Subject: Two-seat electric air taxi for our demonstration flights

Our flight workshop needs an electric air taxi with an open frame and two seats that takes off and lands vertically. We will fly it in large halls and over closed yards to show the service and train crews. We will build five a year ourselves and repair them ourselves.

It carries two people, 300 kg together, or one person of up to 150 kg in either seat. We need three minutes of hover with both aboard and six with one. Full lift should exceed the laden weight by a quarter. It should reach 60 km/h, with the cabin staying level as it moves off and stops.

The loss of one drive, one battery or one flight computer must still leave a controlled landing. If all lift fails at height, the people aboard need a last way down. The aircraft must survive a laden landing at 2 m/s. Anything it brushes from the side should touch structure before it touches a rotor.

Between sites it goes on a road trailer with a bed 5.6 m long, within the legal width of 2.55 m, and through a door 2.0 m high. Two people push it about on flat floors. Empty, it may weigh 460 kg at most. It will meet showers and dust.

Our chargers give direct current, up to 500 V and 63 A. A full charge in the aircraft should take no more than an hour.

Cost matters in a middling way: spend on lift, power and the safety of the people, and keep everything else plain. Please choose materials, processes and suppliers to suit small numbers and a workshop that has to mend what it flies.

## Design

**What has to be lifted**

I budget 360 kg for the empty aircraft, but the pieces add up to about 414 kg. I therefore size everything for 414 + 300 = 714 kg, or 7.0 kN. The other cases are a 2 m/s landing, which I take as 6 g, and the opening shock of a parachute, taken as 4 g.

**Eight rotors in four places**

Disc area sets hover power, and the trailer sets the room. I put a lift station at each corner, with axes 1520 mm apart across and 3310 mm along. The propellers are 1372 mm across, which leaves 148 mm between tips at the centreline and about 70 mm to the nearest tube of the frame.

Four single rotors would have the same area, but one dead motor would lose a whole corner. Eight separate discs of this size, four a side, take 4 x 1.372 = 5.49 m before any gap, and the cabin would have to stand between them. So each station has two counter-rotating propellers, 132 mm apart. Their motors face each other from the upper and lower runs of a tube hoop.

Laden hover needs an estimated 3400 rpm, with 66 N m on each front rotor and 74 on each rear one. That is 560 N m x 356 rad/s = 199 kW. The motors are rated at 80 N m and peak at 128. At 4000 rpm and 107 N m the eight lift about 1000 kg.

The motors drive the propellers directly, so there is no gearbox. Six bolts clamp each wooden hub through disc springs, which hold 4 kN each as the wood swells and shrinks. Friction then carries 6 x 4 kN x 0.2 x 35 mm = 168 N m, above the motor's peak.

**Moving off with a level cabin**

Tilting the aircraft would give 600 N of push at about 5 degrees and cost no mass, but the cabin would tilt too. Two ducted fans at the roof give an estimated 300 N each at 6000 rpm and 15 N m. They also turn backwards to stop the aircraft, with less thrust. Each milled 7075 blade pulls on its root with 4.5 kN. The neck is 7.6 x 24 mm, so it sees 25 MPa.

**Seats, and guards that fold**

The seats stand side by side. In tandem they would add about 0.8 m to a length of 5.04 m and overrun the trailer. One 150 kg person sits 285 mm off centre, which shifts 150 x 285 / 1520 = 28 kg of lift from side to side. The rotors can trim that, with 310 kg on a side that lifts 500.

Fixed guards would make the aircraft 3.25 m wide. Hinged tube bows lie between the two discs in flight, 96 mm outside the tips, and fold up for the road. The rear ones stop at 70 degrees above level, short of the fan ducts, so the folded width is about 2.32 m. A 12 mm bolt at each of its two hinges holds a bow down or up. The struts only damp its fall, so with one bolt a raised guard would hang on that alone.

**A frame that the workshop can weld**

The frame is a truss of 42CrMo4 tube, 16 to 40 mm across with walls of 0.8 to 2 mm. Welded 6061 aluminium falls to roughly 115 MPa beside its seams. I estimate 420 MPa in this frame on a hard landing, against a yield of at least 650 away from the welds. Beside them 42CrMo4 hardens and can crack, so preheating and tempering have to be proved on welded samples.

A hoop run is 40 x 1.2 tube. As a clamped beam it sees 1.23 kN x 1.63 m / 8 = 250 N m at full thrust, or 182 MPa, before the arms beside the motor relieve it. A bridge tube carries the hoop through each motor cup, so the cup's thin wall is spared the bending.

**Legs that roll**

Four legs end in twin-wheel castors with 80 mm of trail. With the centre of gravity aft and the castors turned forward, a rear leg takes 714 x 9.81 x 6 / 2 x 1065 / 1800 = 12.4 kN at 6 g. With the trail as lever that is 995 N m on the 25 mm spindle, or about 650 MPa. The spindle is quenched and tempered 42CrMo4, which yields at 650 to 750, so it must be thicker. Nor can the tyres alone hold the landing to 6 g: that takes 2² / (6 x 9.81) = 68 mm of travel even with the rotors carrying the weight, and they have 69 mm to the rim, less their own thickness. The legs need springs, whose mass has to be worked out.

**Current, and what happens when something stops**

At 48 V, hover would draw over 4000 A. Two packs of 96 cells in series give 355 V, and their full charge stays under the charger's 500 V. Laden hover takes 310 A from each, against 420 A continuous. Nearly flat and with both fans running it takes 400 A, and at 750 kg about 430, so the modules need a higher rating or the flight must end at a higher charge. If one pack drops out, the other gives up to 720 A for 30 seconds, which is a landing and no more.

Each pack has its own fuse, contactor and service disconnect. Ten controllers feed ten motors. Two flight computers each have their own cable to every controller, a backup battery, a satellite receiver and a lidar. Either can fly the aircraft alone.

A parachute rated for 750 kg hangs the aircraft from four lugs at the cabin's corners. Its handle cuts all drives before it fires.

**Making five a year**

- Frame tubes are sawn, notched and bent, then welded in a jig. The notches leave 0.25 mm a side.
- Sheet parts are laser-cut and folded.
- Motor bodies are turned, with bearing seats and spigots cut together where they must run true.
- Covers are vacuum-formed in 2 mm ASA, which needs draft and generous radii but only one tool per shape.
- Propellers are routed from laminated ash on both sides, coated and balanced.
- Computer cases are printed.
- Seats, cells, controllers, bearings, stators, wheels and the parachute are bought; suppliers for such small numbers are still to be chosen.

**Cables, assembly and service**

Motor looms hang in loops by the legs and are taped along the hoops, clear of the blades. Motor feeds are 16 mm². Sealed bearings, closed encoder housings and a gasketed distribution box keep out rain and dust.

The frame is welded and painted first. Then come legs, batteries, controllers, floor and distribution box, followed by lift units, fans, seats, parachute, covers and guards. The service disconnects go in last, so the pack poles are dead until then. Changing a pack means unbolting seats, side boxes, distribution box, floor and seat rails. I accept that because the packs are charged in place.

**Check against the brief**

- Payload, 300 kg: met in the sizing; the structure is to be load-tested.
- Hover: laden, 17.6 kWh / 220 kW = 4.8 minutes to an empty pack, about four of them usable, against three. Met on estimate, to be tested. With one person it takes 220 x (564 / 714)^1.5 = 154 kW, or 6.8 minutes to empty, and 6.2 with 36 kg of changes. Six usable minutes are missed on estimate, so the packs need more capacity. It is no cross-country aircraft.
- Lift reserve: 1000 / 714 = 1.4, against 1.25. Met on estimate, to be tested.
- 60 km/h with a level cabin: to be tested.
- One drive lost: missed for a rear drive at full load, and for a front one too if the changes bring the mass to the parachute's 750 kg. The laden centre of gravity lies about 85 mm aft, so the rear must lift 375 kg. Three rear rotors at top speed lift just that, with nothing left for control. With a front drive lost, the three rotors left on its side also lift 375 kg, which is half of 750. All eight propellers need wider blades, which draw on the motors' spare torque; their lift at that mass, the current and heat in the drives and what they cost in hover time have to be worked out and tested. With one person aboard, there is some margin on estimate, to be tested.
- One battery lost: 30 seconds on the other pack, to be tested. A part-used pack already gives its full 720 A at 714 kg, and 750 kg would take 8% more. The lowest charge from which one pack still lands the aircraft has to be found; if that leaves less than three minutes of laden hover, the packs need stronger modules. One computer lost: the second flies on alone, to be tested.
- Last way down: 714 kg is within the parachute's 750. Below its opening height it cannot help. With people aboard, the flight computers have to be set to pass without a stop through the heights between the highest survivable drop, to be tested, and that height. A failure in between still has no way down: the parachute must open lower, or the seats and legs must take a higher drop.
- Landing at 2 m/s: missed on estimate; to be drop-tested once the legs have springs and thicker spindles.
- Side contact: met for walls and posts with the guards down, missed for narrow things at rotor height. A bow is one tube and will not stop a hand above or below it. Each bow needs a mesh that reaches above the upper disc and below the lower one, and still folds clear of the fan ducts within the legal width. Its height and mass have to be worked out; it shares the 36 kg left under the parachute's rating with the other changes.
- Trailer and door: met at 5.04 m long of 5.6, 2.32 m wide folded and 1.70 m high of 2.0, without the mesh. With it the rear bows must stop lower to clear the ducts, and the width has to be checked against 2.55 m. For the road the propellers are turned fore and aft and strapped to the hoops, as nothing locks them; the straps travel with the trailer.
- Empty mass: met at about 414 kg of 460, though 54 kg over my own budget.
- Charging: 17.6 kWh / (355 V x 63 A) = 47 minutes, plus some taper at the end. Met on estimate with these packs; larger ones have to be checked against the hour.
- Pushing by hand: met on castors, at about 414 x 9.81 x 0.03 = 120 N between two people. Standing still after touchdown: missed, as there are no brakes, only chocks, and nobody can set a chock then. Two castors need parking brakes that can be set from either seat once it stands. How these are worked past the castors' swivels, and what they weigh, have to be worked out. Locked in the air, they would turn any drift into more bending on the spindles, which a hard landing already takes to 650 MPa.
- Showers and dust: to be tested.
- Cost: not costed.

One more weak spot remains: tips at 287 m/s at top speed will be loud.

The wider blades, the mesh, the parking brakes, the sprung legs with thicker spindles, the larger packs and a way down from below the parachute's opening height are not yet in the model that follows. They hold up its release, and so do two limits still to be found: the lowest charge for a landing on one pack, and the highest survivable drop.

design.py (build123d, millimetres) builds the pieces and their assembly, and ends with product, the parts list, where each made piece names the folder of its shop programs. Part 1 of 6:

FILE: design.py
"""Two-seat open-frame air taxi: four coaxial pairs of lift rotors, two ducted cruise fans, folding propeller guards, twin castors.
x is to port, y aft, z up; the origin lies on the floor amid the four lift axes."""

from collections import namedtuple
from functools import cache
from math import atan2, cos, degrees, pi, radians, sin, tan

from build123d import *


# Layout
BAY_X, BAY_Y, MID_Z = 760, 1655, 710  # a lift axis, and the plane between its two rotors
HOOP_HALF, HOOP_HIGH, HOOP_FLAT, HOOP_CORNER = 815, 220, 420, 160
BULK_Y, END_Y = BAY_Y - HOOP_HALF, BAY_Y + HOOP_HALF
KEEL_Z, WAIST_Z, SILL_Z, ROOF_Z = 320, 575, 800, 1335
SIDE_X, BEAM_Y, CROSS_Y = 595, 270, 1515
CHORD_HALF, BEND_R = 95, 110
KEEL_BRACE = [(500, BULK_Y, WAIST_Z), (0, 1130, KEEL_Z)]
ROOT_GAP, BED = 0.25, 0.2  # the notcher is so much wider a side than the tube, which beds into its notch

# Frame tubes: outside diameter and wall
T40, T40_LIGHT, T35, T30, T25, T20, T16 = (40, 1.2), (40, 1), (35, 1), (30, 1), (25, 1), (20, 1), (16, 1)
T40_STOUT, T35_STOUT, T25_STOUT = (40, 2), (35, 1.5), (25, 1.5)  # where harness, bridle and legs bear
T35_LIGHT, T30_LIGHT, T25_LIGHT, T20_LIGHT, T16_LIGHT = (35, 0.8), (30, 0.8), (25, 0.8), (20, 0.8), (16, 0.8)  # braces that stay under half their yield at full thrust
# Square tubes: width, height and wall
BEAM, POST, SEAT_RAIL, CAGE = (40, 40, 1.5), (30, 40, 1.5), (40, 20, 1.5), (20, 20, 1)
CAGE_X, CAGE_Y, CAGE_LOW, CAGE_HIGH = 570, 790, 350, 455
SHELF_RAIL_Y, FLOOR_RAIL_Y, RAIL_BOLTS = 630, -530, 72  # the seat rails unbolt to free the batteries
PROP_CAP_T = 10  # the tapped cap of a seat prop
CUP_D, CUP_WALL, CUP_LONG, PLATE_T = 110, 1.5, 81, 4
BRIDGE, BRIDGE_LONG, BRIDGE_LAP, DRAIN_D = (43, 1.4), 136, 18, 10  # carries a hoop through its cup
BRIDLE_EYE, BRIDLE_T, BRIDLE_D, FORK_W, FORK_LONG = (BULK_Y - 5, SILL_Z + 45), 5, 8, 20, 55
GUSSET = (110, 55, 2)
MOUNT_Z = 158  # from the middle plane to a motor's foot
BOSS_D, BOSS_SHORT, BOSS_LONG = 12, 9, 40  # cover fixings

# Lift motor: z from its foot
BELL_D, BELL_TOP, MAGNET_D, STATOR_D, STATOR_BORE = 261, 72, 254, 238, 186
STACK_FROM, STACK_TO, AIR_GAP = 4, 46, 0.6
MAGNET_T, MAGNET_GAP = 2.5, 9  # N42SH segments; the rest of the ring is their back iron
FOOT_PCD, FOOT_SPIGOT, PROP_PCD, PROP_PILOT = 84, 62, 70, 32
FOOT_ANGLES, FOOT_FLANGE, FLANGE_T = (0, 40, 140, 180, 220, 320), 98, 3  # the screws stand clear of the bridge
LIFT_BEARINGS, WAVE_SPRING = (-FLANGE_T, 39), (51, 44, 1.5)
BASE_VENT_D, BASE_VENT_R, BELL_VENT_D, BELL_VENT_R, BELL_RELIEF = 30, 70, 60, 84, (33, 58)
LEAD_R, LEAD_Z, LEAD_HOLE, LEAD_D, LOOM_D, LOOM_CLIP = 108, -28, 8, 4.5, 24, 195
WRAP_FROM, WRAP_TO, WRAP_T, WRAP_GLUE, WRAP_PITCH = (215, 320), 620, 0.8, 0.05, 45  # from a lift axis, on the lower and the upper run of the hoop
PROP_HUB, CLAMP_D, CLAMP_T, DISC_SPRINGS = 40, 90, 5, (22, 8.4, 3.6)
# Blade sections: radius, chord, thickness, pitch angle, and the share of aerofoil against hub
BLADE = [(0, 112, 54, 0, 0), (30, 112, 54, 0, 0), (60, 108, 49, 2, 0.1), (100, 106, 33, 10, 0.5), (150, 112, 21, 16, 0.9), (210, 118, 16, 16, 1), (290, 114, 14, 15, 1),
         (380, 104, 12, 13, 1), (470, 91, 10.5, 11, 1), (560, 75, 9, 9.5, 1), (630, 60, 7.5, 8.5, 1), (686, 42, 6, 8, 1)]
PROP_POSE = (60, -38)  # lower and upper propeller, from the x axis
ENCODER_BOARD, ENCODER_PITCH, BOARD_T = (94, 24), 84, 1.6
ENCODER_MAGNET, MAGNET_SUNK = (6, 5), 2  # it stands well out of the steel shaft, which shunts the flux of its sunk part
FAN_BOARD_PLUG, LIFT_BOARD_PLUG = (-24, -8.2), (0, -16)
POT_D, POT_WALL, POT_END, POT_LEDGE, LIFT_BOARD_D, FAN_STANDOFF = 50, 1.5, -39.5, -35.6, 46.5, 10

# Cruise fan: z from the inlet
FAN_X, FAN_Z, INLET_Y = 745, 1395, 600
DUCT_R, DUCT_CREST, DUCT_LONG, LIP_R, OUTLET_R = 300, 190, 515, 14, 228
LINER_R, LINER_T, LINER_FROM = 208, 1.2, 16
INLET_CONE, COWL_LAP = 22, 15
SCOOP_ANGLE, SCOOP_FROM, SCOOP_TO, SCOOP_DEEP, SCOOP_R, SCOOP_FLARE = 22.5, 204, 322, 18, 10, 30
PYLON_AT, PYLON, PYLON_SPAN, PYLON_BOLTS = BULK_Y - INLET_Y, (45, 2.3), (70, 214), (110, 170)
FAN_TUBE_HALF = FAN_X - 75
HUB_D, SLEEVE_D, SLEEVE_WALL, SLEEVE_SPAN, VANE_SPAN, VANE_T = 130, 156, 2, (175, 295), (190, 290), 3
AIR_SLOTS, SPOKE_W, RIB_ROOT, RIB_W, RIBS = (118, 148), 22, 108, 3, range(176, 296, 20)  # the sleeve leads the fan's air over the motor's ribs
FAN_BLADES, FAN_HUB_SPAN, ROOT_R, ROOT_D, ROOT_NECK, ROOT_DEEP = 11, (131, 161), 52, 14, 8, 24
# Fan blade sections: radius, chord, thickness, pitch angle, sweep
FAN_BLADE = [(42, 48, 27, 82, 0), (56, 40, 22, 74, 0), (70, 35, 15, 62, 1), (84, 37, 9.5, 50, 3), (98, 41, 7, 43, 4), (112, 45, 6, 38.5, 5), (126, 49, 5.4, 35, 5),
             (140, 53, 5, 32, 4), (154, 57, 4.6, 29.5, 1), (168, 60, 4.2, 27.5, -3), (182, 62, 4, 26, -8), (196, 63, 3.8, 25, -13), (210, 64, 3.6, 24, -19)]
TIP_GAP, SPINNER_PCD, KEEPER_T = 4, 66, 2
KEEPER_FACE = FAN_HUB_SPAN[0] - KEEPER_T
FAN_FACE, FAN_BACK, FAN_MOTOR_D, FAN_STATOR_D, FAN_STACK = 175, 315, 116, 100, (203, 293)
FAN_PCD, FAN_SPIGOT, SHIELD_PCD, SHIELD_T, FAN_BEARINGS, FAN_KEY_AT, FAN_LEAD_R = 84, 60, 108, 10, (177, 309), 146, 37
CONE_PCD, CONE_ANGLE, CONE_END, CONE_WALL = 88, 118, 435, 2.5
FAN_CLAMP_X, FAN_CLAMP_T, FAN_CLAMP_W, FAN_CLAMP_SCREWS = 280, 20, 31, (-32, 30, 92)
PEG_D, PEG_LONG, TUBE_PLUG = 6, 8, (36.8, 80)
LIGHT_Z, LIGHT_AHEAD = 1480, 16

# Guard: x from its hinge
HINGE_X, BOW_REACH, BOW_R, BOW_HEEL, BUSH_D = 55, 745, 650, 14, 14
DROOP, FOLD = 2, {-1: 92, 1: 72}  # in flight; the travel in front and behind
BOW_TUBE, BOW_SLEEVE = (35, 1.2), (32.5, 24, 56)
CHEEK_T, PIN_D, REST_LEVER, TOP_LEVER, LATCH_LEVER = 3, 10, 41, 30, 33
STRUT_FOOT, STRUT_ARM, STRUT_OFF = (-HINGE_X, -60), 75, 35
POD_AXIS, POD_RIM, POD_POSTS = 705, 8, (-140, 140)
POD = [((-436, 0), 0), ((-430, 30), 22), ((-150, 82), 2000), ((210, 108), 1800), ((470, 86), 58), ((486, 0), 0)]  # corner and its radius

# Covers
SKIN, CROWN_GAP = 2, 0.25  # a curved cover lies on the rim of a flat boss
ARCH_OFF, ARCH_SIDE, ARCH_SHOULDER, ARCH_RIM, ARCH_END, SKIRT_Z, ARCH_POST_Z = 30, 31, 16, -22, 52, 163, 190
ARCH_SWELLS = [(0, 560, 4, 72, 30), (15, 220, 21, 25, 25)]  # an arch's flare and its hump: level for so far, run out at, and what it adds upward, outward and to the shoulder's radius
SPINE_TILT, SPINE_RIM, SPINE_BENDS, NOSE_AHEAD, NOSE_SCREW_Z, PROW_Y, PROW_LONG = 17.5, 18, (90, 2000), 38, 735, -275, 170
# Half sections of the spine cover, along its length and at the tip of its prow: across, under the ridge, radius
SPINE_SECTION, PROW_SECTION = [(36, 0, 40), (88, -27, 14), (105, -80, 0)], [(7, 0, 7), (14, -6, 6), (28, -80, 0)]
SPINE_TRIM = [(-36, 47, 0), (56, 79, 60), (1125, 86, 2000), (1450, 100, 2000), (2446, 101, 0)]  # its edge, seen along the pull: aft, half width, radius
ROOF_AT, ROOF_HIGH, HATCH, HATCH_Y, ROOF_SCREWS = (0, 872, 1285), 85, (250, 215), 138, (280, 170)
ROOF_SKIRT, ROOF_NOTCH, ROOF_NOTCH_STEPS = 60, 48, (0, 16)
CHUTE_Z, CHUTE_DEEP, CHUTE_SCREWS = 1080, 390, (110, 150)
BLISTER_Y, BLISTER_HIGH, BLISTER_EDGE, BLISTER_POST_Y = 55, 90, 27, 98
BLISTER_PLAN, BLISTER_RAMP = [(-176, 38, 34), (-20, 64, 500), (192, 62, 54)], [(-220, 24, 0), (-10, BLISTER_HIGH, 560)]  # aft, half width or height, radius
BLISTER_POST = BLISTER_HIGH - SKIN - 2
SATELLITES_Y, LINK_ANTENNA_Y = (10, -63), 140  # a receiver for each flight board
SATELLITE_LEADS, LINK_LEADS = [(s * 29, y) for s, y in zip((1, -1), SATELLITES_Y)], [(s * 39, 52) for s in (1, -1)]
SCREEN_R, SCREEN_HALF, SCREEN_ANGLE, SCREEN_BOSS = 1100, 505, 24, 28  # its bow, half its girth, and where its bosses stand on the bow
BELLY_T, BELLY_SCREWS_X = 1, (130, 340)

# Tail
WING_Y, WING_Z, WING_HALF, WING_PORTS, FIN_T, BRACKET_T = 2340, 1120, 715, (32, 84), 3, 4
WING_SECTION, INSERT_HOLE = [(0, 0), (146, 0), (146, 9, 4), (60, 31, 160), (0, 24, 18)], (6.1, 11)
BRACKET_X, CLIPS_AT, CLIP_EAR, LUG, LUG_Y, LUG_SCREWS = 685, (30, 86), 32, (30, 3, 56), 2392, 36

# Leg and castor
LEG_X, LEG_Y, LEG_FOOT, LEG_TOP, LEG = 550, 900, 242, 860, (40, 2)
LEG_BUSH_D, LEG_BUSH_BACK = 25, 21.5
BARREL_D, BARREL_SPAN, TRAIL, ARM_T, AXLE_D, GREASE_Z = 55, (135, 225), 80, 10, 25, 190
WHEEL_R, WHEEL_W, WHEEL_X, WHEEL_HUB = 130, 78, 70, (32, 88)
TREAD_GROOVE, TREAD_ROWS = 2, (-36, -12, 12, 36)

# Cabin
FLOOR_T, FOOT_PLATE_T, SHELF_T, BOX_T, COVER_T = 1.5, 6, 2, 1.5, 0.8
FLOOR_SEAM, FLOOR_WINDOW = -BEAM_Y - 10, (300, 380, 50)  # it is lightened under each seat
FLOOR_Z = CAGE_HIGH + CAGE[1] / 2 + FLOOR_T
FLOOR_SCREWS_Y, SHELF_SCREWS_X = (-720, -400, -180, 180, 400, 720), (-520, -195, 195, 520)
SEAT_X, SEAT_HALF, SEAT_BOLTS_Y, SEAT_BOLT_Z, SEAT_FOOT = 285, 212, (-205, 85), 55, 240
PACK, PACK_X, PACK_BOLTS = (480, 900, 96), 310, (440, 610)
MODULE, MODULE_FROM, MODULE_FOOT, PLENUM, MONITOR, MONITOR_Y = (200, 180, 88), -440, 7, 56, (420, 120), 380
PACK_FAN, PACK_FAN_SCREWS, PACK_VENT, PACK_VENT_Z, PACK_VENTS_Y = (80, 38), 71.5, (66, 46), 41, range(-360, 361, 80)
# The boxes that close each side of the battery bay: width, top, depth of the inner and end walls; each one's middle and length
SIDE_BOX_W, SIDE_BOX_TOP, SIDE_BOX_DROP, SIDE_BOX_LIP, SIDE_BOX_SCREWS = 60, 555, 78, 45, 260
SIDE_BOXES, SIDE_VENT, SIDE_VENT_PITCH = {"Front side box": (-548, 504), "Middle side box": (0, 492)}, (12, 70), 40
SCANNER_D, SCANNER_HIGH = 116, 82
POLE_D, POLE_HOLE, POLES_Y, SIGNAL_D, SIGNAL_Y, FIRE_SHEET_T = 26, 32, (372, 422), 18, 335, 0.4  # plus, then minus
DISCONNECT_SCREWS, BUNG_D = 110, 40
CONTROLLER, CONTROLLER_X, CONTROLLER_BOLTS = (110, 140, 62), (130, 260, 390), 90
SHELF_Y = (SHELF_RAIL_Y + CAGE_Y) / 2
POWER_BOX, POWER_Y, LID_DROP, GASKET_T, GASKET_GAP = (700, 240, 100), 452, 24, 3, 2
FEED_Y, FEED_D, FEED_PLUG, FEED_X = 533, 18, 32, (20, 58, 130, 260, 300)  # the plugs of the controllers' cables pass the floor
BUS_BAR, BUS_Z, TERMINAL_X, CONTACTOR_POLES, TERMINAL_DEEP = (25, 5), 66, 40, 40, 14
CONTACTOR_X, CONVERTER_X, INSULATION_X, UNITS_Y, CHARGE_Z, GLAND_Z = (PACK_X + TERMINAL_X) / 2, 255, 118, 18, 42, 60
# Units in the distribution box: x and y from its middle, and the pitch of their two screws
BOX_UNITS = {"Fuse block": ([(0, FEED_Y - POWER_Y)], 656), "Contactor": ([(s * CONTACTOR_X, POLES_Y[0] - POWER_Y) for s in (1, -1)], 84),
             "Converter": ([(s * CONVERTER_X, UNITS_Y) for s in (1, -1)], 140), "Insulation monitor": ([(INSULATION_X, UNITS_Y)], 100)}
AVIONICS, AVIONICS_Y, PAD_T, BACKUP, BACKUP_X = (156, 114, 40), 728, 10, (120, 60, 45), 250
FLIGHT_BOARD, FLIGHT_HOLES, FLIGHT_X, SOCKET_PITCH = (124, 80), (116, 72), 80, 17
# A flight board's sockets from right to left: along its front edge, and along its back edge
SOCKET_ROWS = {-1: ("Front trunk", "Console", "Rear trunk", "Contactor", "Converter", "Insulation"), 1: ("Other lane", "GNSS", "Data link", "Light", "Display", "Backup")}
SOCKETS = {name: ((k - 2.5) * SOCKET_PITCH, edge) for edge, row in SOCKET_ROWS.items() for k, name in enumerate(row)}
GROMMET, TRUNK_HOLE_Y = (20, 14), 616
CONSOLE, CONSOLE_Y, CONSOLE_T, CONSOLE_SCREWS, SWITCH_Y, SHROUD_HIGH = (52, 130, 200), -85, 2.5, 146, 34, 30
DASH_BOSS_X, DASH_HIGH, DASH_HALF = 90, 150, 105

# Standard parts
BEARINGS = {6004: (20, 27, 42, 12), 6205: (25, 33.6, 52, 15)}  # bore, inner ring, outside, width
TAPER_BEARING, TAPER_CUP, TAPER_ANGLE = (25, 37.5, 47, 15), 11.5, 16  # ISO 355 32005 X, likewise; its cup's width and its raceway's angle
SLIP = 0.01  # g6: a journal that slips into its bearings and is clamped by a nut
CAP_HEADS = {3: 5.5, 4: 7, 5: 8.5, 6: 10, 8: 13, 10: 16, 12: 18}
BUTTON_HEADS = {4: 7.6, 5: 9.5, 6: 10.5, 8: 14}
LOCKNUTS = {6: (10, 5.2, 7), 8: (13, 6.8, 9.2), 10: (16, 8.4, 11.4), 12: (18, 10.8, 14.4), 16: (24, 14.8, 19.6)}
RIVET_NUTS = {4: (6, 10), 6: (9, 14), 8: (11, 15)}  # hole and length
NUT_HOLE = RIVET_NUTS[4][0]
CLEAR = {3: 3.4, 4: 4.5, 5: 5.5, 6: 6.6, 8: 9, 10: 11, 12: 13.5}
GLAND_D, GLAND_HOLE, GLAND_BORE = 20, 20.5, 14  # M20 x 1.5

X, Y, Z = Vector(1, 0, 0), Vector(0, 1, 0), Vector(0, 0, 1)
ON_BASE = (Align.CENTER, Align.CENTER, Align.MIN)
ONE, SIDES, ENDS = [(1, 1)], [(1, 1), (-1, 1)], [(1, -1), (-1, 1)]
CORNERS = [(1, -1), (-1, -1), (1, 1), (-1, 1)]
CORNER_NAMES = ["front left", "front right", "rear left", "rear right"]


# ---------------------------------------------------------------- features

def at(origin, z_dir=Z, x_dir=None):
    return Plane(origin, x_dir=x_dir, z_dir=z_dir).location


def ring_of(diameter, count, start=0):
    return [(diameter / 2 * cos(a), diameter / 2 * sin(a)) for a in (radians(start + 360 * k / count) for k in range(count))]


def grid_of(width, length):
    return [(sx * width / 2, sy * length / 2) for sx, sy in CORNERS]


def outline(corners):
    """A face from its corners, each (x, y) or (x, y, radius)."""
    with BuildSketch() as sketch:
        with BuildLine():
            Polyline([c[:2] for c in corners], close=True)
        make_face()
        for c in corners:
            if len(c) > 2 and c[2]:
                fillet(sketch.vertices().sort_by_distance((*c[:2], 0))[0], c[2])
    return sketch.face()


def shrunk(face, inset):
    return Face(face.outer_wire().offset_2d(-inset)) if inset else face


def lathe_points(profile):
    """The corners (radius, z) of a turned profile that is given as (diameter, z) or (diameter, z, chamfer)."""
    corners, points = [Vector(p[0] / 2, p[1]) for p in profile], []
    for k, (corner, p) in enumerate(zip(corners, profile)):
        neighbours = (corners[k - 1], corners[(k + 1) % len(corners)])
        points += [corner + (n - corner).normalized() * p[2] for n in neighbours] if len(p) > 2 else [corner]
    return [(p.X, p.Y) for p in points]


def turn(profile, mode=Mode.ADD):
    """Revolves a turned profile about z."""
    revolve(Plane.XZ * outline(lathe_points(profile)), Axis.Z, mode=mode)


def pad(face, start, end, plane=Plane.XY, mode=Mode.ADD):
    """Extrudes a face between two heights over a plane."""
    extrude(plane.offset(start) * face, end - start, dir=plane.z_dir, mode=mode)


def rods(spots, diameter, start, end, plane=Plane.XY, mode=Mode.ADD):
    add([Solid.make_cylinder(diameter / 2, end - start, Plane(plane.from_local_coords((*spot, start)), plane.x_dir, plane.z_dir)) for spot in spots], mode=mode)


def holes(spots, diameter, start, end, plane=Plane.XY):
    rods(spots, diameter, start, end, plane, Mode.SUBTRACT)


def rectangle(width, length, radius=0, centre=(0, 0)):
    return outline([(centre[0] + sx * width / 2, centre[1] + sy * length / 2, radius) for sx, sy in ((-1, -1), (1, -1), (1, 1), (-1, 1))])


def between(a, b, **where):
    """The point of the line a-b that has the given x, y or z."""
    (axis, value), a, b = *where.items(), Vector(a), Vector(b)
    k = "xyz".index(axis)
    return a + (b - a) * ((value - tuple(a)[k]) / tuple(b - a)[k])


def mirrored(point, sx, sy=1):
    x, y, z = point
    return Vector(sx * x, sy * y, z)


CENTRE = [(0, 0)]


def tapped(spots, thread, core, start, deep, drilled, plane=Plane.XY):
    """Blind tapped holes that go down from a height; the drill's point lies beyond the drilled depth."""
    point = core / 2 / tan(radians(59))
    section = Plane.XZ * outline([(0, 0), (thread / 2, 0), (thread / 2, -deep), (core / 2, -deep), (core / 2, -drilled), (0, -drilled - point)])
    add([plane * Pos(*spot, start) * Solid.revolve(section, 360, Axis.Z) for spot in spots], mode=Mode.SUBTRACT)


def allowance(angle, t):
    """The flat length of a bend whose inside radius is one thickness."""
    return radians(abs(angle)) * 1.38 * t


def bent(angle, t, share=1):
    """Where the flat beyond a bend along x = 0 comes to lie; a positive angle folds up."""
    axis = Pos(-allowance(angle, t) / 2, 0, 2 * t if angle > 0 else -t)
    return axis * Rot(0, -angle * share, 0) * axis.inverse() * Pos(-allowance(angle, t) * share, 0, 0)


def fold(flat, angle, t):
    half = allowance(angle, t) / 2
    legs = [flat & rectangle(2000, 2000, centre=(s * (1000 + half), 0)) for s in (-1, 1)]
    with BuildPart() as part:
        revolve(Plane.YZ.offset(-half) * rectangle(2000, t, centre=(0, t / 2)), Axis((-half, 0, 2 * t if angle > 0 else -t), -Y if angle > 0 else Y), abs(angle))
        pad(flat, -3 * t, 4 * t, Plane(bent(angle, t, 0.5)), Mode.INTERSECT)
        pad(legs[0], 0, t)
        pad(legs[1], 0, t, Plane(bent(angle, t)))
    return part.part


def setback(t):
    """From the line of a square bend to the outside of the other leg."""
    return 2 * t - allowance(90, t) / 2


def channel(width, height, t):
    """The section of a sheet that is bent up along both sides."""
    half = [(width / 2, 0, 2 * t), (width / 2, height), (width / 2 - t, height), (width / 2 - t, t, t)]
    return outline(half + [(-c[0], *c[1:]) for c in reversed(half)])


# ---------------------------------------------------------------- standard parts

def cap_screw(d, length):
    with BuildPart() as part:
        turn([(0, -length), (d, -length, 0.5), (d, 0), (CAP_HEADS[d], 0), (CAP_HEADS[d], d, d / 10), (0, d)])
        pad(outline(ring_of(0.92 * d, 6)), 0.45 * d, d, mode=Mode.SUBTRACT)
    return part.part


def button_screw(d, length):
    head = BUTTON_HEADS[d]
    with BuildPart() as part:
        turn([(0, -length), (d, -length, 0.5), (d, 0), (head, 0), (head, 0.1 * d), (0.85 * head, 0.3 * d), (0.45 * head, 0.55 * d), (0, 0.55 * d)])
        pad(outline(ring_of(0.7 * d, 6)), 0.15 * d, d, mode=Mode.SUBTRACT)
    return part.part


def tapping_screw(d, length):
    with BuildPart() as part:
        turn([(0, -length), (0.2 * d, -length), (d, 0.8 * d - length), (d, 0), (1.9 * d, 0), (1.9 * d, 0.8 * d, 0.3 * d), (0, 0.8 * d)])
    return part.part


def locknut(d):
    flats, high, top = LOCKNUTS[d]
    with BuildPart() as part:
        pad(outline(ring_of(flats / cos(pi / 6), 6)), 0, high)
        rods(CENTRE, 0.9 * flats, high, top)
        holes(CENTRE, d, 0, top)
    return part.part


def sleeve(outside, bore, length):
    with BuildPart() as part:
        Cylinder(outside / 2, length, align=ON_BASE)
        if bore:
            Hole(bore / 2)
    return part.part


def rivet_nut(d):
    return sleeve(RIVET_NUTS[d][0], d, RIVET_NUTS[d][1])


def grommet(hole, bore, panel):
    with BuildPart() as part:
        turn([(bore, -2), (hole - 1, -2), (hole + 2, 0), (hole, 0), (hole, panel), (hole + 3, panel), (hole + 3, panel + 2, 1), (bore, panel + 2)])
    return part.part


def inner_ring(number):
    bore, ring, _, width = BEARINGS[number]
    return sleeve(ring, bore, width)


def outer_ring(number):
    _, ring, outside, width = BEARINGS[number]
    return sleeve(outside, ring + 0.5, width)


def standoff(length):
    with BuildPart() as part:
        pad(outline(ring_of(6.3, 6)), 0, length)
        rods(CENTRE, 3, -6, 0)
        holes(CENTRE, 3, length - 6, length)
    return part.part


def make_e_clip():
    with BuildPart() as part:
        Cylinder(5.5, 0.7, align=ON_BASE)
        Hole(2.5)
        pad(rectangle(8, 4.2, centre=(4, 0)), 0, 1, mode=Mode.SUBTRACT)
    return part.part


def make_gland():
    with BuildPart() as part:
        turn([(0, -9), (GLAND_D, -9, 0.5), (GLAND_D, 6), (24, 6), (24, 24, 3), (0, 24)])
        pad(outline(ring_of(27.7, 6)), 0, 4)
        holes(CENTRE, GLAND_BORE, -9, 24)
    return part.part


def make_gland_nut():
    with BuildPart() as part:
        pad(outline(ring_of(27.7, 6)), 0, 4)
        holes(CENTRE, GLAND_D, 0, 4)
    return part.part


def make_clinch_nut():
    with BuildPart() as part:
        turn([(6, -0.9), (8.7, -0.9), (8.7, 0), (11, 0), (11, 4), (6, 4)])
    return part.part


# ---------------------------------------------------------------- tube frame

def on_hoop(along, up):
    return Vector(BAY_X, BAY_Y + along, MID_Z + up)


KEEL = [(0, BEAM_Y + BEAM[0] / 2, KEEL_Z), (0, 1290, KEEL_Z), (0, END_Y, MID_Z - HOOP_CORNER)]
SPINE = [(0, -END_Y, 702), (0, -END_Y, 840), (0, -1400, 1234), (0, 230, 1362), (0, BULK_Y, ROOF_Z)]
CROSS_BAR = [(s * BAY_X, BULK_Y, SILL_Z) for s in (-1, 1)]
ROLL_HOOP = [(690, BULK_Y, SILL_Z), (420, BULK_Y, ROOF_Z)]
HALF_HOOP = [(BRIDGE_LONG / 2 - BRIDGE_LAP, HOOP_HIGH), (HOOP_FLAT, HOOP_HIGH), (HOOP_HALF, HOOP_CORNER)]
HALF_HOOP += [(u, -w) for u, w in reversed(HALF_HOOP)]
HOOP_NODE = between(on_hoop(*HALF_HOOP[1]), on_hoop(*HALF_HOOP[2]), y=2350)
FRONT_DIAGONAL = [mirrored(HOOP_NODE, 1, -1), between(*SPINE[2:4], y=-885)]
FRONT_NODE = between(*FRONT_DIAGONAL, y=-CROSS_Y)
DASH_STRUT = [(230, -BULK_Y, SILL_Z), between(*SPINE[2:4], y=-BULK_Y)]
TAIL_DIAGONAL = [(330, BULK_Y, ROOF_Z), (0, END_Y, 865)]
REAR_NODE, ROOF_NODE = between(*TAIL_DIAGONAL, y=CROSS_Y), between(*TAIL_DIAGONAL, y=1300)
CORNER_BRACE = [between(*TAIL_DIAGONAL, y=1575), HOOP_NODE]
TAIL_TOP = 900

Tube = namedtuple("Tube", "family size points signs meets")
TUBES = {}


def member(name, size, points, signs, *meets, handed=False):
    """Enters a tube with the tubes that its ends are notched to. The mirror image of a handed one is a piece of its own."""
    alike = [s for s in signs if s[0] * s[1] == signs[0][0] * signs[0][1]]
    hands = {" left": alike, " right": [s for s in signs if s not in alike]} if handed else {"": signs}
    for hand, own in hands.items():
        TUBES[name + hand] = Tube(name, size, points, own, meets)


member("Middle keel", T40_LIGHT, [(0, s * (BEAM_Y - BEAM[0] / 2), KEEL_Z) for s in (-1, 1)], ONE)
member("Front keel", T40, [*(mirrored(p, 1, -1) for p in KEEL), SPINE[0]], ONE)
member("Rear keel", T40, [*KEEL, (0, END_Y, TAIL_TOP)], ONE)
member("Half hoop", T40, [on_hoop(u, w) for u, w in HALF_HOOP], CORNERS)
member("Cross bar", T40, CROSS_BAR, ENDS[:1], "Half hoop")
member("Rear cross bar", T40_STOUT, CROSS_BAR, ENDS[1:], "Half hoop")  # the shoulder straps are wrapped round it
member("Waist bar", T35, [(-BAY_X, BULK_Y + 25, WAIST_Z), (-640, BULK_Y, WAIST_Z), (640, BULK_Y, WAIST_Z), (BAY_X, BULK_Y + 25, WAIST_Z)], ENDS, "Half hoop")
member("Sill rail", T35, [(SIDE_X, s * BULK_Y, SILL_Z) for s in (-1, 1)], SIDES, "Cross bar", "Rear cross bar")
member("Waist rail", T35_STOUT, [(SIDE_X, s * BULK_Y, WAIST_Z) for s in (-1, 1)], SIDES, "Waist bar")
member("Side brace", T25, [(SIDE_X, BEAM_Y, WAIST_Z), (SIDE_X, 130, SILL_Z)], CORNERS, "Sill rail", "Waist rail")
member("End brace", T25_STOUT, [(SIDE_X, 590, WAIST_Z), (SIDE_X, 750, SILL_Z)], CORNERS, "Sill rail", "Waist rail")
member("Roll hoop", T40, [*ROLL_HOOP, *(mirrored(p, -1) for p in reversed(ROLL_HOOP))], ONE, "Rear cross bar")
member("Parachute post", T30, [(0, BULK_Y, SILL_Z), (0, BULK_Y, ROOF_Z)], ONE, "Rear cross bar", "Roll hoop")
member("Spine", T40, SPINE, ONE, "Roll hoop", "Parachute post")
member("Bay post", T20_LIGHT, [mirrored(between(*KEEL[1:], y=1550), 1, -1), between(*SPINE[1:3], y=-1550)], ONE, "Front keel", "Spine")
member("Floor prop", T20, [(0, FLOOR_RAIL_Y, z) for z in (KEEL_Z, CAGE_HIGH - CAGE[1] / 2)], ONE, "Front keel")
member("Keel brace", T25_LIGHT, KEEL_BRACE, CORNERS, "Waist bar", "Front keel", "Rear keel", handed=True)
member("Lower arm", T35, [between(*KEEL[1:], y=CROSS_Y), (BAY_X, CROSS_Y, MID_Z - HOOP_HIGH)], CORNERS, "Front keel", "Rear keel", "Half hoop", handed=True)
member("Dash strut", T30_LIGHT, DASH_STRUT, SIDES, "Cross bar", "Spine", "Dash strut left", handed=True)
member("Roof brace", T25_LIGHT, [between(*DASH_STRUT, z=1050), between(*SPINE[2:4], y=130)], SIDES, "Dash strut", "Spine", "Roof brace left", handed=True)
member("Roof diagonal", T30, [between(*ROLL_HOOP, z=1250), between(*SPINE[2:4], y=125)], SIDES, "Roll hoop", "Spine", handed=True)
member("Front diagonal", T35_LIGHT, FRONT_DIAGONAL, SIDES, "Half hoop", "Spine", handed=True)
member("Front tie", T30_LIGHT, [between(*SPINE[1:3], y=-CROSS_Y), FRONT_NODE], SIDES, "Spine", "Front diagonal", handed=True)
member("Front arm", T30_LIGHT, [FRONT_NODE, (BAY_X, -CROSS_Y, MID_Z + HOOP_HIGH)], SIDES, "Front diagonal", "Half hoop", handed=True)
member("Tail diagonal", T35_LIGHT, TAIL_DIAGONAL, SIDES, "Roll hoop", "Rear keel", "Tail diagonal left", handed=True)
member("Rear tie", T30_LIGHT, [mirrored(REAR_NODE, -1), REAR_NODE], ONE, "Tail diagonal")
member("Roof tie", T30_LIGHT, [mirrored(ROOF_NODE, -1), ROOF_NODE], ONE, "Tail diagonal")
member("Rear strut", T30_LIGHT, [(515, BULK_Y, SILL_Z), (15, ROOF_NODE.Y, ROOF_NODE.Z)], SIDES, "Rear cross bar", "Roof tie")
member("Rear arm", T30_LIGHT, [REAR_NODE, (BAY_X, CROSS_Y, MID_Z + HOOP_HIGH)], SIDES, "Tail diagonal", "Half hoop", handed=True)
member("Corner brace", T30_LIGHT, CORNER_BRACE, SIDES, "Tail diagonal", "Half hoop", handed=True)
UPPER_CHORD, LOWER_CHORD = ([(x, END_Y - 3, MID_Z + s * CHORD_HALF) for x in (0, BAY_X)] for s in (1, -1))
member("Nose chord", T20_LIGHT, UPPER_CHORD, CORNERS[:2], "Spine", "Half hoop", handed=True)
member("Tail chord", T20_LIGHT, UPPER_CHORD, CORNERS[2:], "Rear keel", "Half hoop", handed=True)
member("Lower chord", T20_LIGHT, LOWER_CHORD, CORNERS, "Front keel", "Rear keel", "Half hoop", handed=True)
member("Truss web", T16_LIGHT, [between(*LOWER_CHORD, x=45), between(*UPPER_CHORD, x=BAY_X / 2 - 15)], CORNERS, "Nose chord", "Tail chord", "Lower chord")

# Tubes that stand twice in each corner: the second is the first, mirrored in this plane
TWICE = {"Half hoop": lambda p: (p.X, 2 * BAY_Y - p.Y, p.Z), "Truss web": lambda p: (BAY_X - p.X, p.Y, p.Z)}


def images(name, points):
    """The points as they lie on each copy of a tube."""
    sets = [points, [TWICE[name](Vector(p)) for p in points]] if name in TWICE else [points]
    return [[mirrored(p, *sign) for p in own] for sign in TUBES[name].signs for own in sets]


def centre_line(points, radius=BEND_R):
    with BuildLine() as path:
        FilletPolyline(points, radius=radius) if len(points) > 2 else Line(*points)
    return path.wire()


@cache
def runs(name):
    return [(points, centre_line(points)) for points in images(name, TUBES[name].points)]


def hosts(name, end, inner):
    """The tubes that an end meets: copy, a point on the notch's axis, its direction there, its diameter."""
    for other, tube in TUBES.items():
        if other != name and {other, tube.family} & set(TUBES[name].meets):
            for number, (_, path) in enumerate(runs(other), 1):
                edge = path.edges().sort_by_distance(end)[0]
                spot = edge.closest_points(end)[0]
                if (spot - end).length < 30:
                    way = edge.tangent_at(spot)
                    bed = (edge.arc_center - spot).normalized() * ROOT_GAP if edge.geom_type == GeomType.CIRCLE else way.cross(end - inner).cross(way).normalized() * BED
                    yield f"{other}-{number}", spot + bed, way, tube.size[0]


@cache
def tube_planes(name):
    """Each copy's place: z along the first straight, x toward the first bend or along the first notch."""
    tube = TUBES[name]
    first = runs(name)[0][0]
    side = first[2] - first[1] if len(first) > 2 else next((way for _, _, way, _ in hosts(name, *first[:2])), X)
    start, planes = Vector(tube.points[0]), []
    for a, b, c in images(name, [start, tube.points[1], start + mirrored(side, *tube.signs[0])]):
        way = (b - a).normalized()
        planes.append(Plane(a, x_dir=(c - a) - way * (c - a).dot(way), z_dir=way))
    return planes


def tube_points(name):
    return [tube_planes(name)[0].to_local_coords(p) for p in runs(name)[0][0]]


def notches(name):
    """The notcher's cuts in the tube's own coordinates: start, direction, diameter, depth."""
    plane, points, cuts = tube_planes(name)[0], runs(name)[0][0], []
    for end, inner in ((points[0], points[1]), (points[-1], points[-2])):
        for _, spot, way, diameter in hosts(name, end, inner):
            reach = (diameter + TUBES[name].size[0]) / 2 / way.cross((end - inner).normalized()).length + 2
            a, b = (plane.to_local_coords(spot + way * s * reach) for s in (-1, 1))
            cuts.append((a, (b - a).normalized(), diameter + 2 * ROOT_GAP, 2 * reach))
    if name in ("Cross bar", "Rear cross bar", "Waist bar"):
        for x in (-LEG_X, LEG_X):
            a, b = (plane.to_local_coords(Vector(x, s * 25 + TUBES[name].signs[0][1] * BULK_Y, points[0].Z)) for s in (-1, 1))
            cuts.append((a, (b - a).normalized(), LEG_BUSH_D, 50))
    return cuts


def tube(size, points, cuts=(), radius=BEND_R):
    path = centre_line(points, radius)
    with BuildPart() as part:
        with BuildSketch(Plane(points[0], z_dir=Vector(points[1]) - Vector(points[0]))):
            Circle(size[0] / 2)
            Circle(size[0] / 2 - size[1], mode=Mode.SUBTRACT)
        sweep(path=path)
        for start, way, diameter, depth in cuts:
            holes(CENTRE, diameter, 0, depth, Plane(start, z_dir=way))
    return part.part


def frame_tube(name):
    return tube(TUBES[name].size, tube_points(name), notches(name))


def make_middle_keel():
    return frame_tube("Middle keel")


def make_front_keel():
    return frame_tube("Front keel")


def make_rear_keel():
    return frame_tube("Rear keel")


def make_half_hoop():
    return frame_tube("Half hoop")


def make_cross_bar():
    return frame_tube("Cross bar")


def make_rear_cross_bar():
    return frame_tube("Rear cross bar")


def make_waist_bar():
    return frame_tube("Waist bar")


def make_sill_rail():
    return frame_tube("Sill rail")


def make_waist_rail():
    return frame_tube("Waist rail")


def make_side_brace():
    return frame_tube("Side brace")


def make_end_brace():
    return frame_tube("End brace")


def make_roll_hoop():
    return frame_tube("Roll hoop")


def make_parachute_post():
    return frame_tube("Parachute post")


def make_spine():
    return frame_tube("Spine")


def make_bay_post():
    return frame_tube("Bay post")


def make_floor_prop():
    return frame_tube("Floor prop")


def make_keel_brace_left():
    return frame_tube("Keel brace left")


def make_keel_brace_right():
    return frame_tube("Keel brace right")


def make_lower_arm_left():
    return frame_tube("Lower arm left")


def make_lower_arm_right():
    return frame_tube("Lower arm right")


def make_dash_strut_left():
    return frame_tube("Dash strut left")


def make_dash_strut_right():
    return frame_tube("Dash strut right")


def make_roof_brace_left():
    return frame_tube("Roof brace left")


def make_roof_brace_right():
    return frame_tube("Roof brace right")


def make_roof_diagonal_left():
    return frame_tube("Roof diagonal left")


def make_roof_diagonal_right():
    return frame_tube("Roof diagonal right")


def make_front_diagonal_left():
    return frame_tube("Front diagonal left")


def make_front_diagonal_right():
    return frame_tube("Front diagonal right")


def make_front_tie_left():
    return frame_tube("Front tie left")


def make_front_tie_right():
    return frame_tube("Front tie right")


def make_front_arm_left():
    return frame_tube("Front arm left")


def make_front_arm_right():
    return frame_tube("Front arm right")


def make_tail_diagonal_left():
    return frame_tube("Tail diagonal left")


def make_tail_diagonal_right():
    return frame_tube("Tail diagonal right")


def make_rear_tie():
    return frame_tube("Rear tie")


def make_roof_tie():
    return frame_tube("Roof tie")


def make_rear_strut():
    return frame_tube("Rear strut")


def make_rear_arm_left():
    return frame_tube("Rear arm left")


def make_rear_arm_right():
    return frame_tube("Rear arm right")


def make_corner_brace_left():
    return frame_tube("Corner brace left")


def make_corner_brace_right():
    return frame_tube("Corner brace right")


def make_nose_chord_left():
    return frame_tube("Nose chord left")


def make_nose_chord_right():
    return frame_tube("Nose chord right")


def make_tail_chord_left():
    return frame_tube("Tail chord left")


def make_tail_chord_right():
    return frame_tube("Tail chord right")


def make_lower_chord_left():
    return frame_tube("Lower chord left")


def make_lower_chord_right():
    return frame_tube("Lower chord right")


def make_truss_web():
    return frame_tube("Truss web")


# ---------------------------------------------------------------- floor cage and frame fittings

CAGE_SPAN = 2 * CAGE_X - CAGE[0]
SEAT_FEET_X = [s * SEAT_X + side * SEAT_FOOT for s in (1, -1) for side in (1, -1)]
RAIL_BOLTS_Y = [s * BEAM_Y + side * RAIL_BOLTS / 2 for s in (-1, 1) for side in (-1, 1)]
RAIL_TIES = [(0, s * BEAM_Y) for s in (-1, 1)]  # each seat rail is bolted down to its prop against the pull of the lap belts
SIDE_SCREWS_Y = [y + s * SIDE_BOX_SCREWS / 2 for y, _ in SIDE_BOXES.values() for s in (-1, 1)]
SIDE_HOLES = sorted({(0, s * y) for y in SIDE_SCREWS_Y for s in (-1, 1)})  # alike at both ends, so that a cage rail serves either side
# Square bars: section, length, and the holes in the top wall with their diameter
BARS = {"Floor beam": (BEAM, 2 * SIDE_X - POST[0], (), 0),
        "Lower cage rail": (CAGE, 2 * CAGE_Y + CAGE[0], (), 0),
        "Upper cage rail": (CAGE, 2 * CAGE_Y + CAGE[0], FLOOR_SCREWS_Y, NUT_HOLE),
        "Cage upright": (CAGE, CAGE_HIGH - CAGE_LOW - CAGE[1], (), 0),
        "Shelf rail": (CAGE, CAGE_SPAN, SHELF_SCREWS_X, NUT_HOLE),
        "Floor rail": (CAGE, CAGE_SPAN, (), 0),
        "Seat rail": (SEAT_RAIL, CAGE_SPAN - 2 * PLATE_T, SEAT_FEET_X, RIVET_NUTS[8][0]),
        "Seat prop": (CAGE, CAGE_HIGH - CAGE_LOW - PROP_CAP_T, (), 0),
        "Side post": (POST, WAIST_Z - KEEL_Z + BEAM[1] / 2, (), 0)}


def square_bar(name):
    (width, height, wall), length, spots, hole = BARS[name]
    with BuildPart() as part:
        with BuildSketch():
            RectangleRounded(width, height, wall + 0.5)
            RectangleRounded(width - 2 * wall, height - 2 * wall, 0.5, mode=Mode.SUBTRACT)
        extrude(amount=length / 2, both=True)
        if spots:
            holes([(0, z) for z in spots], hole, -height, 0, Plane.XZ)
        if name == "Upper cage rail":
            holes([(0, z) for z in RAIL_BOLTS_Y], RIVET_NUTS[6][0], 0, width, Plane.YZ)
        if name.endswith("cage rail"):
            holes(SIDE_HOLES, NUT_HOLE, -width, 0, Plane.YZ)
        if name == "Seat rail":
            holes(CENTRE, BUSH_D, -height, height, Plane.XZ)
        if name == "Side post":
            holes([(0, length / 2 + BED)], T35[0] + 2 * ROOT_GAP, -height, height, Plane.XZ)
    return part.part


def make_floor_beam():
    return square_bar("Floor beam")


def make_lower_cage_rail():
    return square_bar("Lower cage rail")


def make_upper_cage_rail():
    return square_bar("Upper cage rail")


def make_cage_upright():
    return square_bar("Cage upright")


def make_shelf_rail():
    return square_bar("Shelf rail")


def make_floor_rail():
    return square_bar("Floor rail")


def make_seat_rail():
    return square_bar("Seat rail")


def make_seat_prop():
    return square_bar("Seat prop")


def make_side_post():
    return square_bar("Side post")


POST_BRACE = Vector(0, 770, WAIST_Z) - Vector(0, BEAM_Y + POST[1] / 2, 335)
POST_BRACE_MITRE = POST_BRACE.get_angle(Y)
POST_BRACE_RAIL = Vector(sin(radians(POST_BRACE_MITRE)), 0, cos(radians(POST_BRACE_MITRE)))
POST_BRACE_NOTCH = (Z * (POST_BRACE.length + 2 * BED) - POST_BRACE_RAIL * 65, POST_BRACE_RAIL, T35[0] + 2 * ROOT_GAP, 80)


def make_post_brace():
    blank = tube(T16, [(0, 0, -10), (0, 0, POST_BRACE.length)], [POST_BRACE_NOTCH])
    with BuildPart() as part:
        add(blank)
        split(bisect_by=Plane((0, 0, 0), z_dir=POST_BRACE_RAIL))
    return part.part


PLATE_Z, BRIDGE_Z = -FLANGE_T - PLATE_T, MOUNT_Z - HOOP_HIGH
CUP_ENDS, BRIDGE_ENDS = [(0, 0, PLATE_Z - CUP_LONG), (0, 0, PLATE_Z)], [(0, 0, s * BRIDGE_LONG / 2) for s in (-1, 1)]
# For the bridge, for the encoder's lead, and two drains at the plate
CUP_HOLES = ([((0, s * 60, BRIDGE_Z - BED), Y * -s, BRIDGE[0] + 2 * ROOT_GAP, 20) for s in (-1, 1)] + [((0, -60, LEAD_Z), Y, LEAD_HOLE, 15)]
             + [((s * 60, 0, PLATE_Z - 3), X * -s, DRAIN_D, 15) for s in (-1, 1)])
FOOT_SCREWS, POT_SCREWS = [ring_of(FOOT_PCD, 1, angle)[0] for angle in FOOT_ANGLES], ring_of(FOOT_PCD, 2, 90)


def make_motor_cup():
    return tube((CUP_D, CUP_WALL), CUP_ENDS, CUP_HOLES)


def make_cup_bridge():
    """The half hoops are plugged into its ends and welded all round, so that their bending passes the cup's wall."""
    return tube(BRIDGE, BRIDGE_ENDS)


def make_motor_plate():
    """The heads of the encoder housing's two screws clock the motor in it."""
    with BuildPart() as part:
        Cylinder(CUP_D / 2 + 3, PLATE_T, align=ON_BASE)
        Hole(FOOT_SPIGOT / 2 + 0.15)
        holes(FOOT_SCREWS + POT_SCREWS, CLEAR[8], 0, PLATE_T)
    return part.part


def make_bridle_lug():
    """Stands on a sill rail and saddles the cross bar: x along the aircraft, y up."""
    (y, z), sill = BRIDLE_EYE, SILL_Z + T35[0] / 2
    with BuildPart() as part:
        pad(outline([(y - 75, sill), (BULK_Y, sill), (BULK_Y, SILL_Z + 4), (y + 30, SILL_Z + 4, 2), (y + 17, z + 18, 15), (y - 12, z + 18, 15), (y - 75, sill + 5, 2)]), 0, BRIDLE_T)
        holes([(BULK_Y, SILL_Z)], T40[0] + 0.1, 0, BRIDLE_T)
        holes([BRIDLE_EYE], 10.3, 0, BRIDLE_T)
    return part.part


def make_bridle_fork():
    with BuildPart() as part:
        pad(outline([(-13, -13, 12), (13, -13, 12), (13, 32, 4), (-13, 32, 4)]), -FORK_W / 2, FORK_W / 2, Plane.YZ)
        turn([(0, 32), (18, 32), (13, FORK_LONG), (0, FORK_LONG)])
        pad(rectangle(BRIDLE_T + 0.6, 30), -13, 24, mode=Mode.SUBTRACT)
        holes(CENTRE, 10.2, -FORK_W, FORK_W, Plane.YZ)
    return part.part


def make_gusset():
    """Lies level in the corner between a cross bar and a sill rail."""
    along, across, t = GUSSET
    with BuildPart() as part:
        pad(outline([(6, 0), (along, 0), (along - 10, -0.6 * across, 12), (0, -across), (0, -6)]), 0, t)
    return part.part


def make_prop_cap():
    return plate(*CAGE[:2], 1.5, PROP_CAP_T, CENTRE, 8)


def make_short_boss():
    return sleeve(BOSS_D, 5, BOSS_SHORT)


def tapped_post(length, notch=None):
    with BuildPart() as part:
        Cylinder(BOSS_D / 2, length, align=ON_BASE)
        tapped(CENTRE, 5, 4.2, length, 9, 12)
        if notch:
            holes(CENTRE, notch[2], 0, notch[3], Plane(notch[0], z_dir=notch[1]))
    return part.part


def make_long_boss():
    return tapped_post(BOSS_LONG)


def make_nose_boss():
    return tapped_post(NOSE_BOSS)


def make_arch_post():
    return tapped_post(ARCH_POST)


def make_screen_boss():
    """Its foot is mitred to the cross tube, so that it stands square to the bowed screen."""
    with BuildPart() as part:
        rods(CENTRE, BOSS_D, -BOSS_D, SCREEN_BOSS)
        split(bisect_by=Plane.XY.rotated((0, -SCREEN_ANGLE, 0)))
        tapped(CENTRE, 5, 4.2, SCREEN_BOSS, 9, 12)
    return part.part


def plate(width, length, radius, t, spots, hole):
    with BuildPart() as part:
        with BuildSketch():
            RectangleRounded(width, length, radius)
            with Locations(spots):
                Circle(hole / 2, mode=Mode.SUBTRACT)
        extrude(amount=t)
    return part.part


def make_battery_tab():
    return plate(30, 30, 2, 4, CENTRE, CLEAR[6])


def make_rail_flange():
    return plate(RAIL_BOLTS + 20, CAGE[1], 2, PLATE_T, ring_of(RAIL_BOLTS, 2), CLEAR[6])


def make_parachute_plate():
    return plate(CHUTE_SCREWS[0] + 32, CHUTE_SCREWS[1] + 32, 12, 3, grid_of(*CHUTE_SCREWS), CLEAR[8])


def make_antenna_plate():
    with BuildPart() as part:
        pad(rectangle(100, 280, 45, (0, 30)), 0, 2)
        holes(SATELLITE_LEADS + LINK_LEADS, 9, 0, 2)
    return part.part


def make_tube_cap():
    return sleeve(T40[0], 3, 2)


LEG_BUSH_LONG = LEG_BUSH_BACK + (LEG_Y - BULK_Y) / 2
LEG_BUSH = [(CLEAR[12], 0), (LEG_BUSH_D - 0.1, 0, 0.5), (LEG_BUSH_D - 0.1, LEG_BUSH_LONG, 0.5), (CLEAR[12], LEG_BUSH_LONG)]
RAIL_SLEEVE = [(CLEAR[8], 0), (BUSH_D - 0.1, 0, 0.5), (BUSH_D - 0.1, SEAT_RAIL[1], 0.5), (CLEAR[8], SEAT_RAIL[1])]


def turned(profile):
    with BuildPart() as part:
        turn(profile)
    return part.part


def make_leg_bush():
    return turned(LEG_BUSH)


def make_rail_sleeve():
    return turned(RAIL_SLEEVE)


# ---------------------------------------------------------------- leg and castor

LEG_HOLES = [((0, -25, z), Y, LEG_BUSH_D, 50) for z in (WAIST_Z, SILL_Z)]
CAP_T, LEG_PLUG = 6, LEG[0] - 2 * LEG[1] - 0.2
SWIVEL_FROM, SWIVEL_TO = BARREL_SPAN[0] - CAP_T, BARREL_SPAN[1] + CAP_T
SWIVEL_WASHER = (40, 17, 6)  # a heavy washer, DIN 7349, which spans the chamfer of the lower cap and centres on the thread
SWIVEL_NUT_Z, SPINDLE_END = SWIVEL_FROM - SWIVEL_WASHER[2], 101

SPINDLE = [(0, SPINDLE_END), (16, SPINDLE_END, 1.5), (16, SWIVEL_FROM - 3), (13, SWIVEL_FROM - 3), (13, SWIVEL_FROM + 1), (25 - SLIP, SWIVEL_FROM + 1, 0.5), (25 - SLIP, SWIVEL_TO, 1.5),
           (LEG[0], SWIVEL_TO, 0.5), (LEG[0], LEG_FOOT), (LEG_PLUG, LEG_FOOT), (LEG_PLUG, LEG_FOOT + 15, 1), (0, LEG_FOOT + 15)]
SWIVEL_SEAT, WHEEL_SEAT = 46.98, 41.98  # N7 for a 32005 and a 6004
# Two tapered roller bearings stand back to back in grease under the caps; the spacer's length is matched to each pair, so that they have no play
SWIVEL_DEEP, SWIVEL_SHOULDER = TAPER_BEARING[3], 42
BARREL = [(SWIVEL_SEAT, BARREL_SPAN[0], 0.5), (BARREL_D, BARREL_SPAN[0], 0.5), (BARREL_D, BARREL_SPAN[1], 0.5), (SWIVEL_SEAT, BARREL_SPAN[1], 0.5),
          (SWIVEL_SEAT, BARREL_SPAN[1] - SWIVEL_DEEP), (SWIVEL_SHOULDER, BARREL_SPAN[1] - SWIVEL_DEEP),
          (SWIVEL_SHOULDER, BARREL_SPAN[0] + SWIVEL_DEEP), (SWIVEL_SEAT, BARREL_SPAN[0] + SWIVEL_DEEP)]
SWIVEL_CAP = [(25.1, 0, 0.5), (32, 0), (32, 1), (BARREL_D, 1), (BARREL_D, CAP_T, 1), (25.1, CAP_T, 1.8)]
AXLE = [(AXLE_D, WHEEL_HUB[0], 0.5), (20 - SLIP, WHEEL_HUB[0]), (20 - SLIP, WHEEL_HUB[1] - 1, 0.5), (9.5, WHEEL_HUB[1] - 1), (9.5, WHEEL_HUB[1] + 2), (12, WHEEL_HUB[1] + 2),
        (12, WHEEL_HUB[1] + 19, 1.3), (0, WHEEL_HUB[1] + 19)]
AXLE = [(p[0], -p[1], *p[2:]) for p in reversed(AXLE)] + AXLE


def spacer(shaft, length):
    """The sleeve between the inner rings of two bearings."""
    return [(shaft + 0.2, 0), (shaft + 5, 0), (shaft + 5, length), (shaft + 0.2, length)]


SWIVEL_SPACER, WHEEL_SPACER = spacer(25, BARREL_SPAN[1] - BARREL_SPAN[0] - 2 * SWIVEL_DEEP), spacer(20 - SLIP, WHEEL_HUB[1] - WHEEL_HUB[0] - 24)


def make_swivel_spacer():
    return turned(SWIVEL_SPACER)


def taper_raceway(play):
    """From its wide end to its narrow one; z runs from the cone's back face."""
    _, ring, _, width = TAPER_BEARING
    return [(ring + 2 * TAPER_CUP * tan(radians(TAPER_ANGLE)) - play, width - TAPER_CUP), (ring - play, width)]


def make_swivel_bearing_inner():
    """The cone, drawn as one with its rollers"""
    bore, ring, _, width = TAPER_BEARING
    return turned([(bore, 0, 0.5), (ring, 0), (ring, width - TAPER_CUP), *taper_raceway(0.5), (bore, width, 0.5)])


def make_swivel_bearing_outer():
    _, _, outside, width = TAPER_BEARING
    return turned([*taper_raceway(0), (outside, width, 0.5), (outside, width - TAPER_CUP)])


def make_wheel_spacer():
    return turned(WHEEL_SPACER)


def make_leg():
    return tube(LEG, [(0, 0, LEG_FOOT), (0, 0, LEG_TOP)], LEG_HOLES)


def make_spindle():
    return turned(SPINDLE)


def make_castor_barrel():
    """A screw in its front closes the hole through which it is packed with grease."""
    with BuildPart() as part:
        turn(BARREL)
        holes([(0, GREASE_Z)], 5, 0, BARREL_D, Plane.XZ)
    return part.part


def make_swivel_cap():
    return turned(SWIVEL_CAP)


def make_axle():
    return turned(AXLE)


def make_castor_arm():
    with BuildPart() as part:
        pad(outline([(BARREL_D / 2, 160), (50, 142, 20), (TRAIL - 18, WHEEL_R - 22, 16), (TRAIL + 24, WHEEL_R - 22, 20), (TRAIL + 24, WHEEL_R + 14, 20), (55, 200, 30), (BARREL_D / 2, 200)]), 0, ARM_T)
        holes([(TRAIL, WHEEL_R)], AXLE_D + 0.2, 0, ARM_T)
    return part.part


def make_wheel_rim():
    a, b = WHEEL_HUB
    return turned([(WHEEL_SEAT, a, 0.5), (50, a), (50, WHEEL_X - 6), (92, WHEEL_X - 10), (98, WHEEL_X - 30), (122, WHEEL_X - 33), (122, WHEEL_X - 28), (104, WHEEL_X - 28), (104, WHEEL_X + 28),
                   (122, WHEEL_X + 28), (122, WHEEL_X + 33), (98, WHEEL_X + 30), (92, WHEEL_X + 10), (50, WHEEL_X + 6), (50, b),
                   (WHEEL_SEAT, b, 0.5), (WHEEL_SEAT, b - 12), (37, b - 12), (37, a + 12), (WHEEL_SEAT, a + 12)])


def make_tyre():
    """A round carcass; its fine tread is drawn as shallow grooves"""
    crown = Vector(WHEEL_R - WHEEL_W / 2, 0)
    with BuildSketch() as section:
        with Locations(crown):
            Circle(WHEEL_W / 2)
        add(outline([(52, -28), (62, -28), (76, -36), (76, 36), (62, 28), (52, 28)]))
        with Locations([crown + X.rotate(Axis.Z, lean) * WHEEL_W / 2 for lean in TREAD_ROWS]):
            Circle(TREAD_GROOVE / 2, mode=Mode.SUBTRACT)
    with BuildPart() as part:
        revolve(Plane.XZ * section.face(), Axis.Z)
    return part.part


# ---------------------------------------------------------------- guard

BOW = [(-BOW_HEEL, -HOOP_HALF, 0), (BOW_REACH, -HOOP_HALF, 0), (BOW_REACH, HOOP_HALF, 0), (-BOW_HEEL, HOOP_HALF, 0)]
BOW_HOLES = [((0, s * HOOP_HALF - 25, 0), Y, BUSH_D, 50) for s in (-1, 1)]
HINGE_BUSH = [(8.2, -19.7), (BUSH_D - 0.1, -19.7, 0.5), (BUSH_D - 0.1, 19.7, 0.5), (8.2, 19.7)]
STUD_SHOULDER = STRUT_OFF - 3.2


def stud(body):
    """A strut's pivot, grooved for a DIN 6799 clip."""
    return [(0, 0), (10, 0, 0.5), (10, body), (6, body), (6, body + 6.4), (5, body + 6.4), (5, body + 7.2), (6, body + 7.2), (6, body + 9, 0.5), (0, body + 9)]


STUD_BODY, HOOP_STUD_BODY = STUD_SHOULDER - T35[0] / 2, STUD_SHOULDER - T40[0] / 2
STRUT_STUD, HOOP_STUD = stud(STUD_BODY), stud(HOOP_STUD_BODY)


def beside_bow(angle, along, over):
    """A point that lies so far along the bow and over its axis, when the bow is folded up by the angle."""
    p = Vector(along, over).rotate(Axis.Z, angle - DROOP)
    return p.X, p.Y


PIN_OFF = (T35[0] + PIN_D) / 2
REST_PIN, TOP_PINS = beside_bow(0, REST_LEVER, -PIN_OFF), {end: beside_bow(angle, TOP_LEVER, PIN_OFF) for end, angle in FOLD.items()}
LATCH_D, LATCH_BODY, LATCH_STROKE, LATCH_PLAY = 12, 22, 47, 0.5
LATCH_AT = beside_bow(0, LATCH_LEVER, (T35[0] + LATCH_D) / 2 + LATCH_PLAY)  # over the bow when it is down, under it when it is up
CATCH_AT = Vector(LATCH_AT).rotate(Axis.Z, DROOP - FOLD[-1])  # the bolt, seen from a raised front bow
CATCH_LONG = round(-CATCH_AT.Y - (T35[0] + LATCH_D) / 2 - LATCH_PLAY, 1)
STRUT_HEAD = beside_bow(0, STRUT_ARM, 0)
STRUT_LINE = Vector(STRUT_HEAD) - Vector(STRUT_FOOT)


def make_guard_bow():
    return tube(BOW_TUBE, BOW, BOW_HOLES, BOW_R)


SLEEVE_PROFILE = [(BOW_SLEEVE[1], 0), (BOW_SLEEVE[0], 0), (BOW_SLEEVE[0], BOW_SLEEVE[2], 1), (BOW_SLEEVE[1], BOW_SLEEVE[2])]


def make_bow_sleeve():
    """Backs the bow's thin wall where the stop pins and the bolt bear on it."""
    with BuildPart() as part:
        turn(SLEEVE_PROFILE)
        holes([(0, BOW_HEEL)], BUSH_D, -20, 20, Plane.YZ)
    return part.part


def make_guard_catch():
    """A front guard rises further than a rear one, and stands on the bolt with this."""
    return sleeve(BOSS_D, 0, CATCH_LONG)
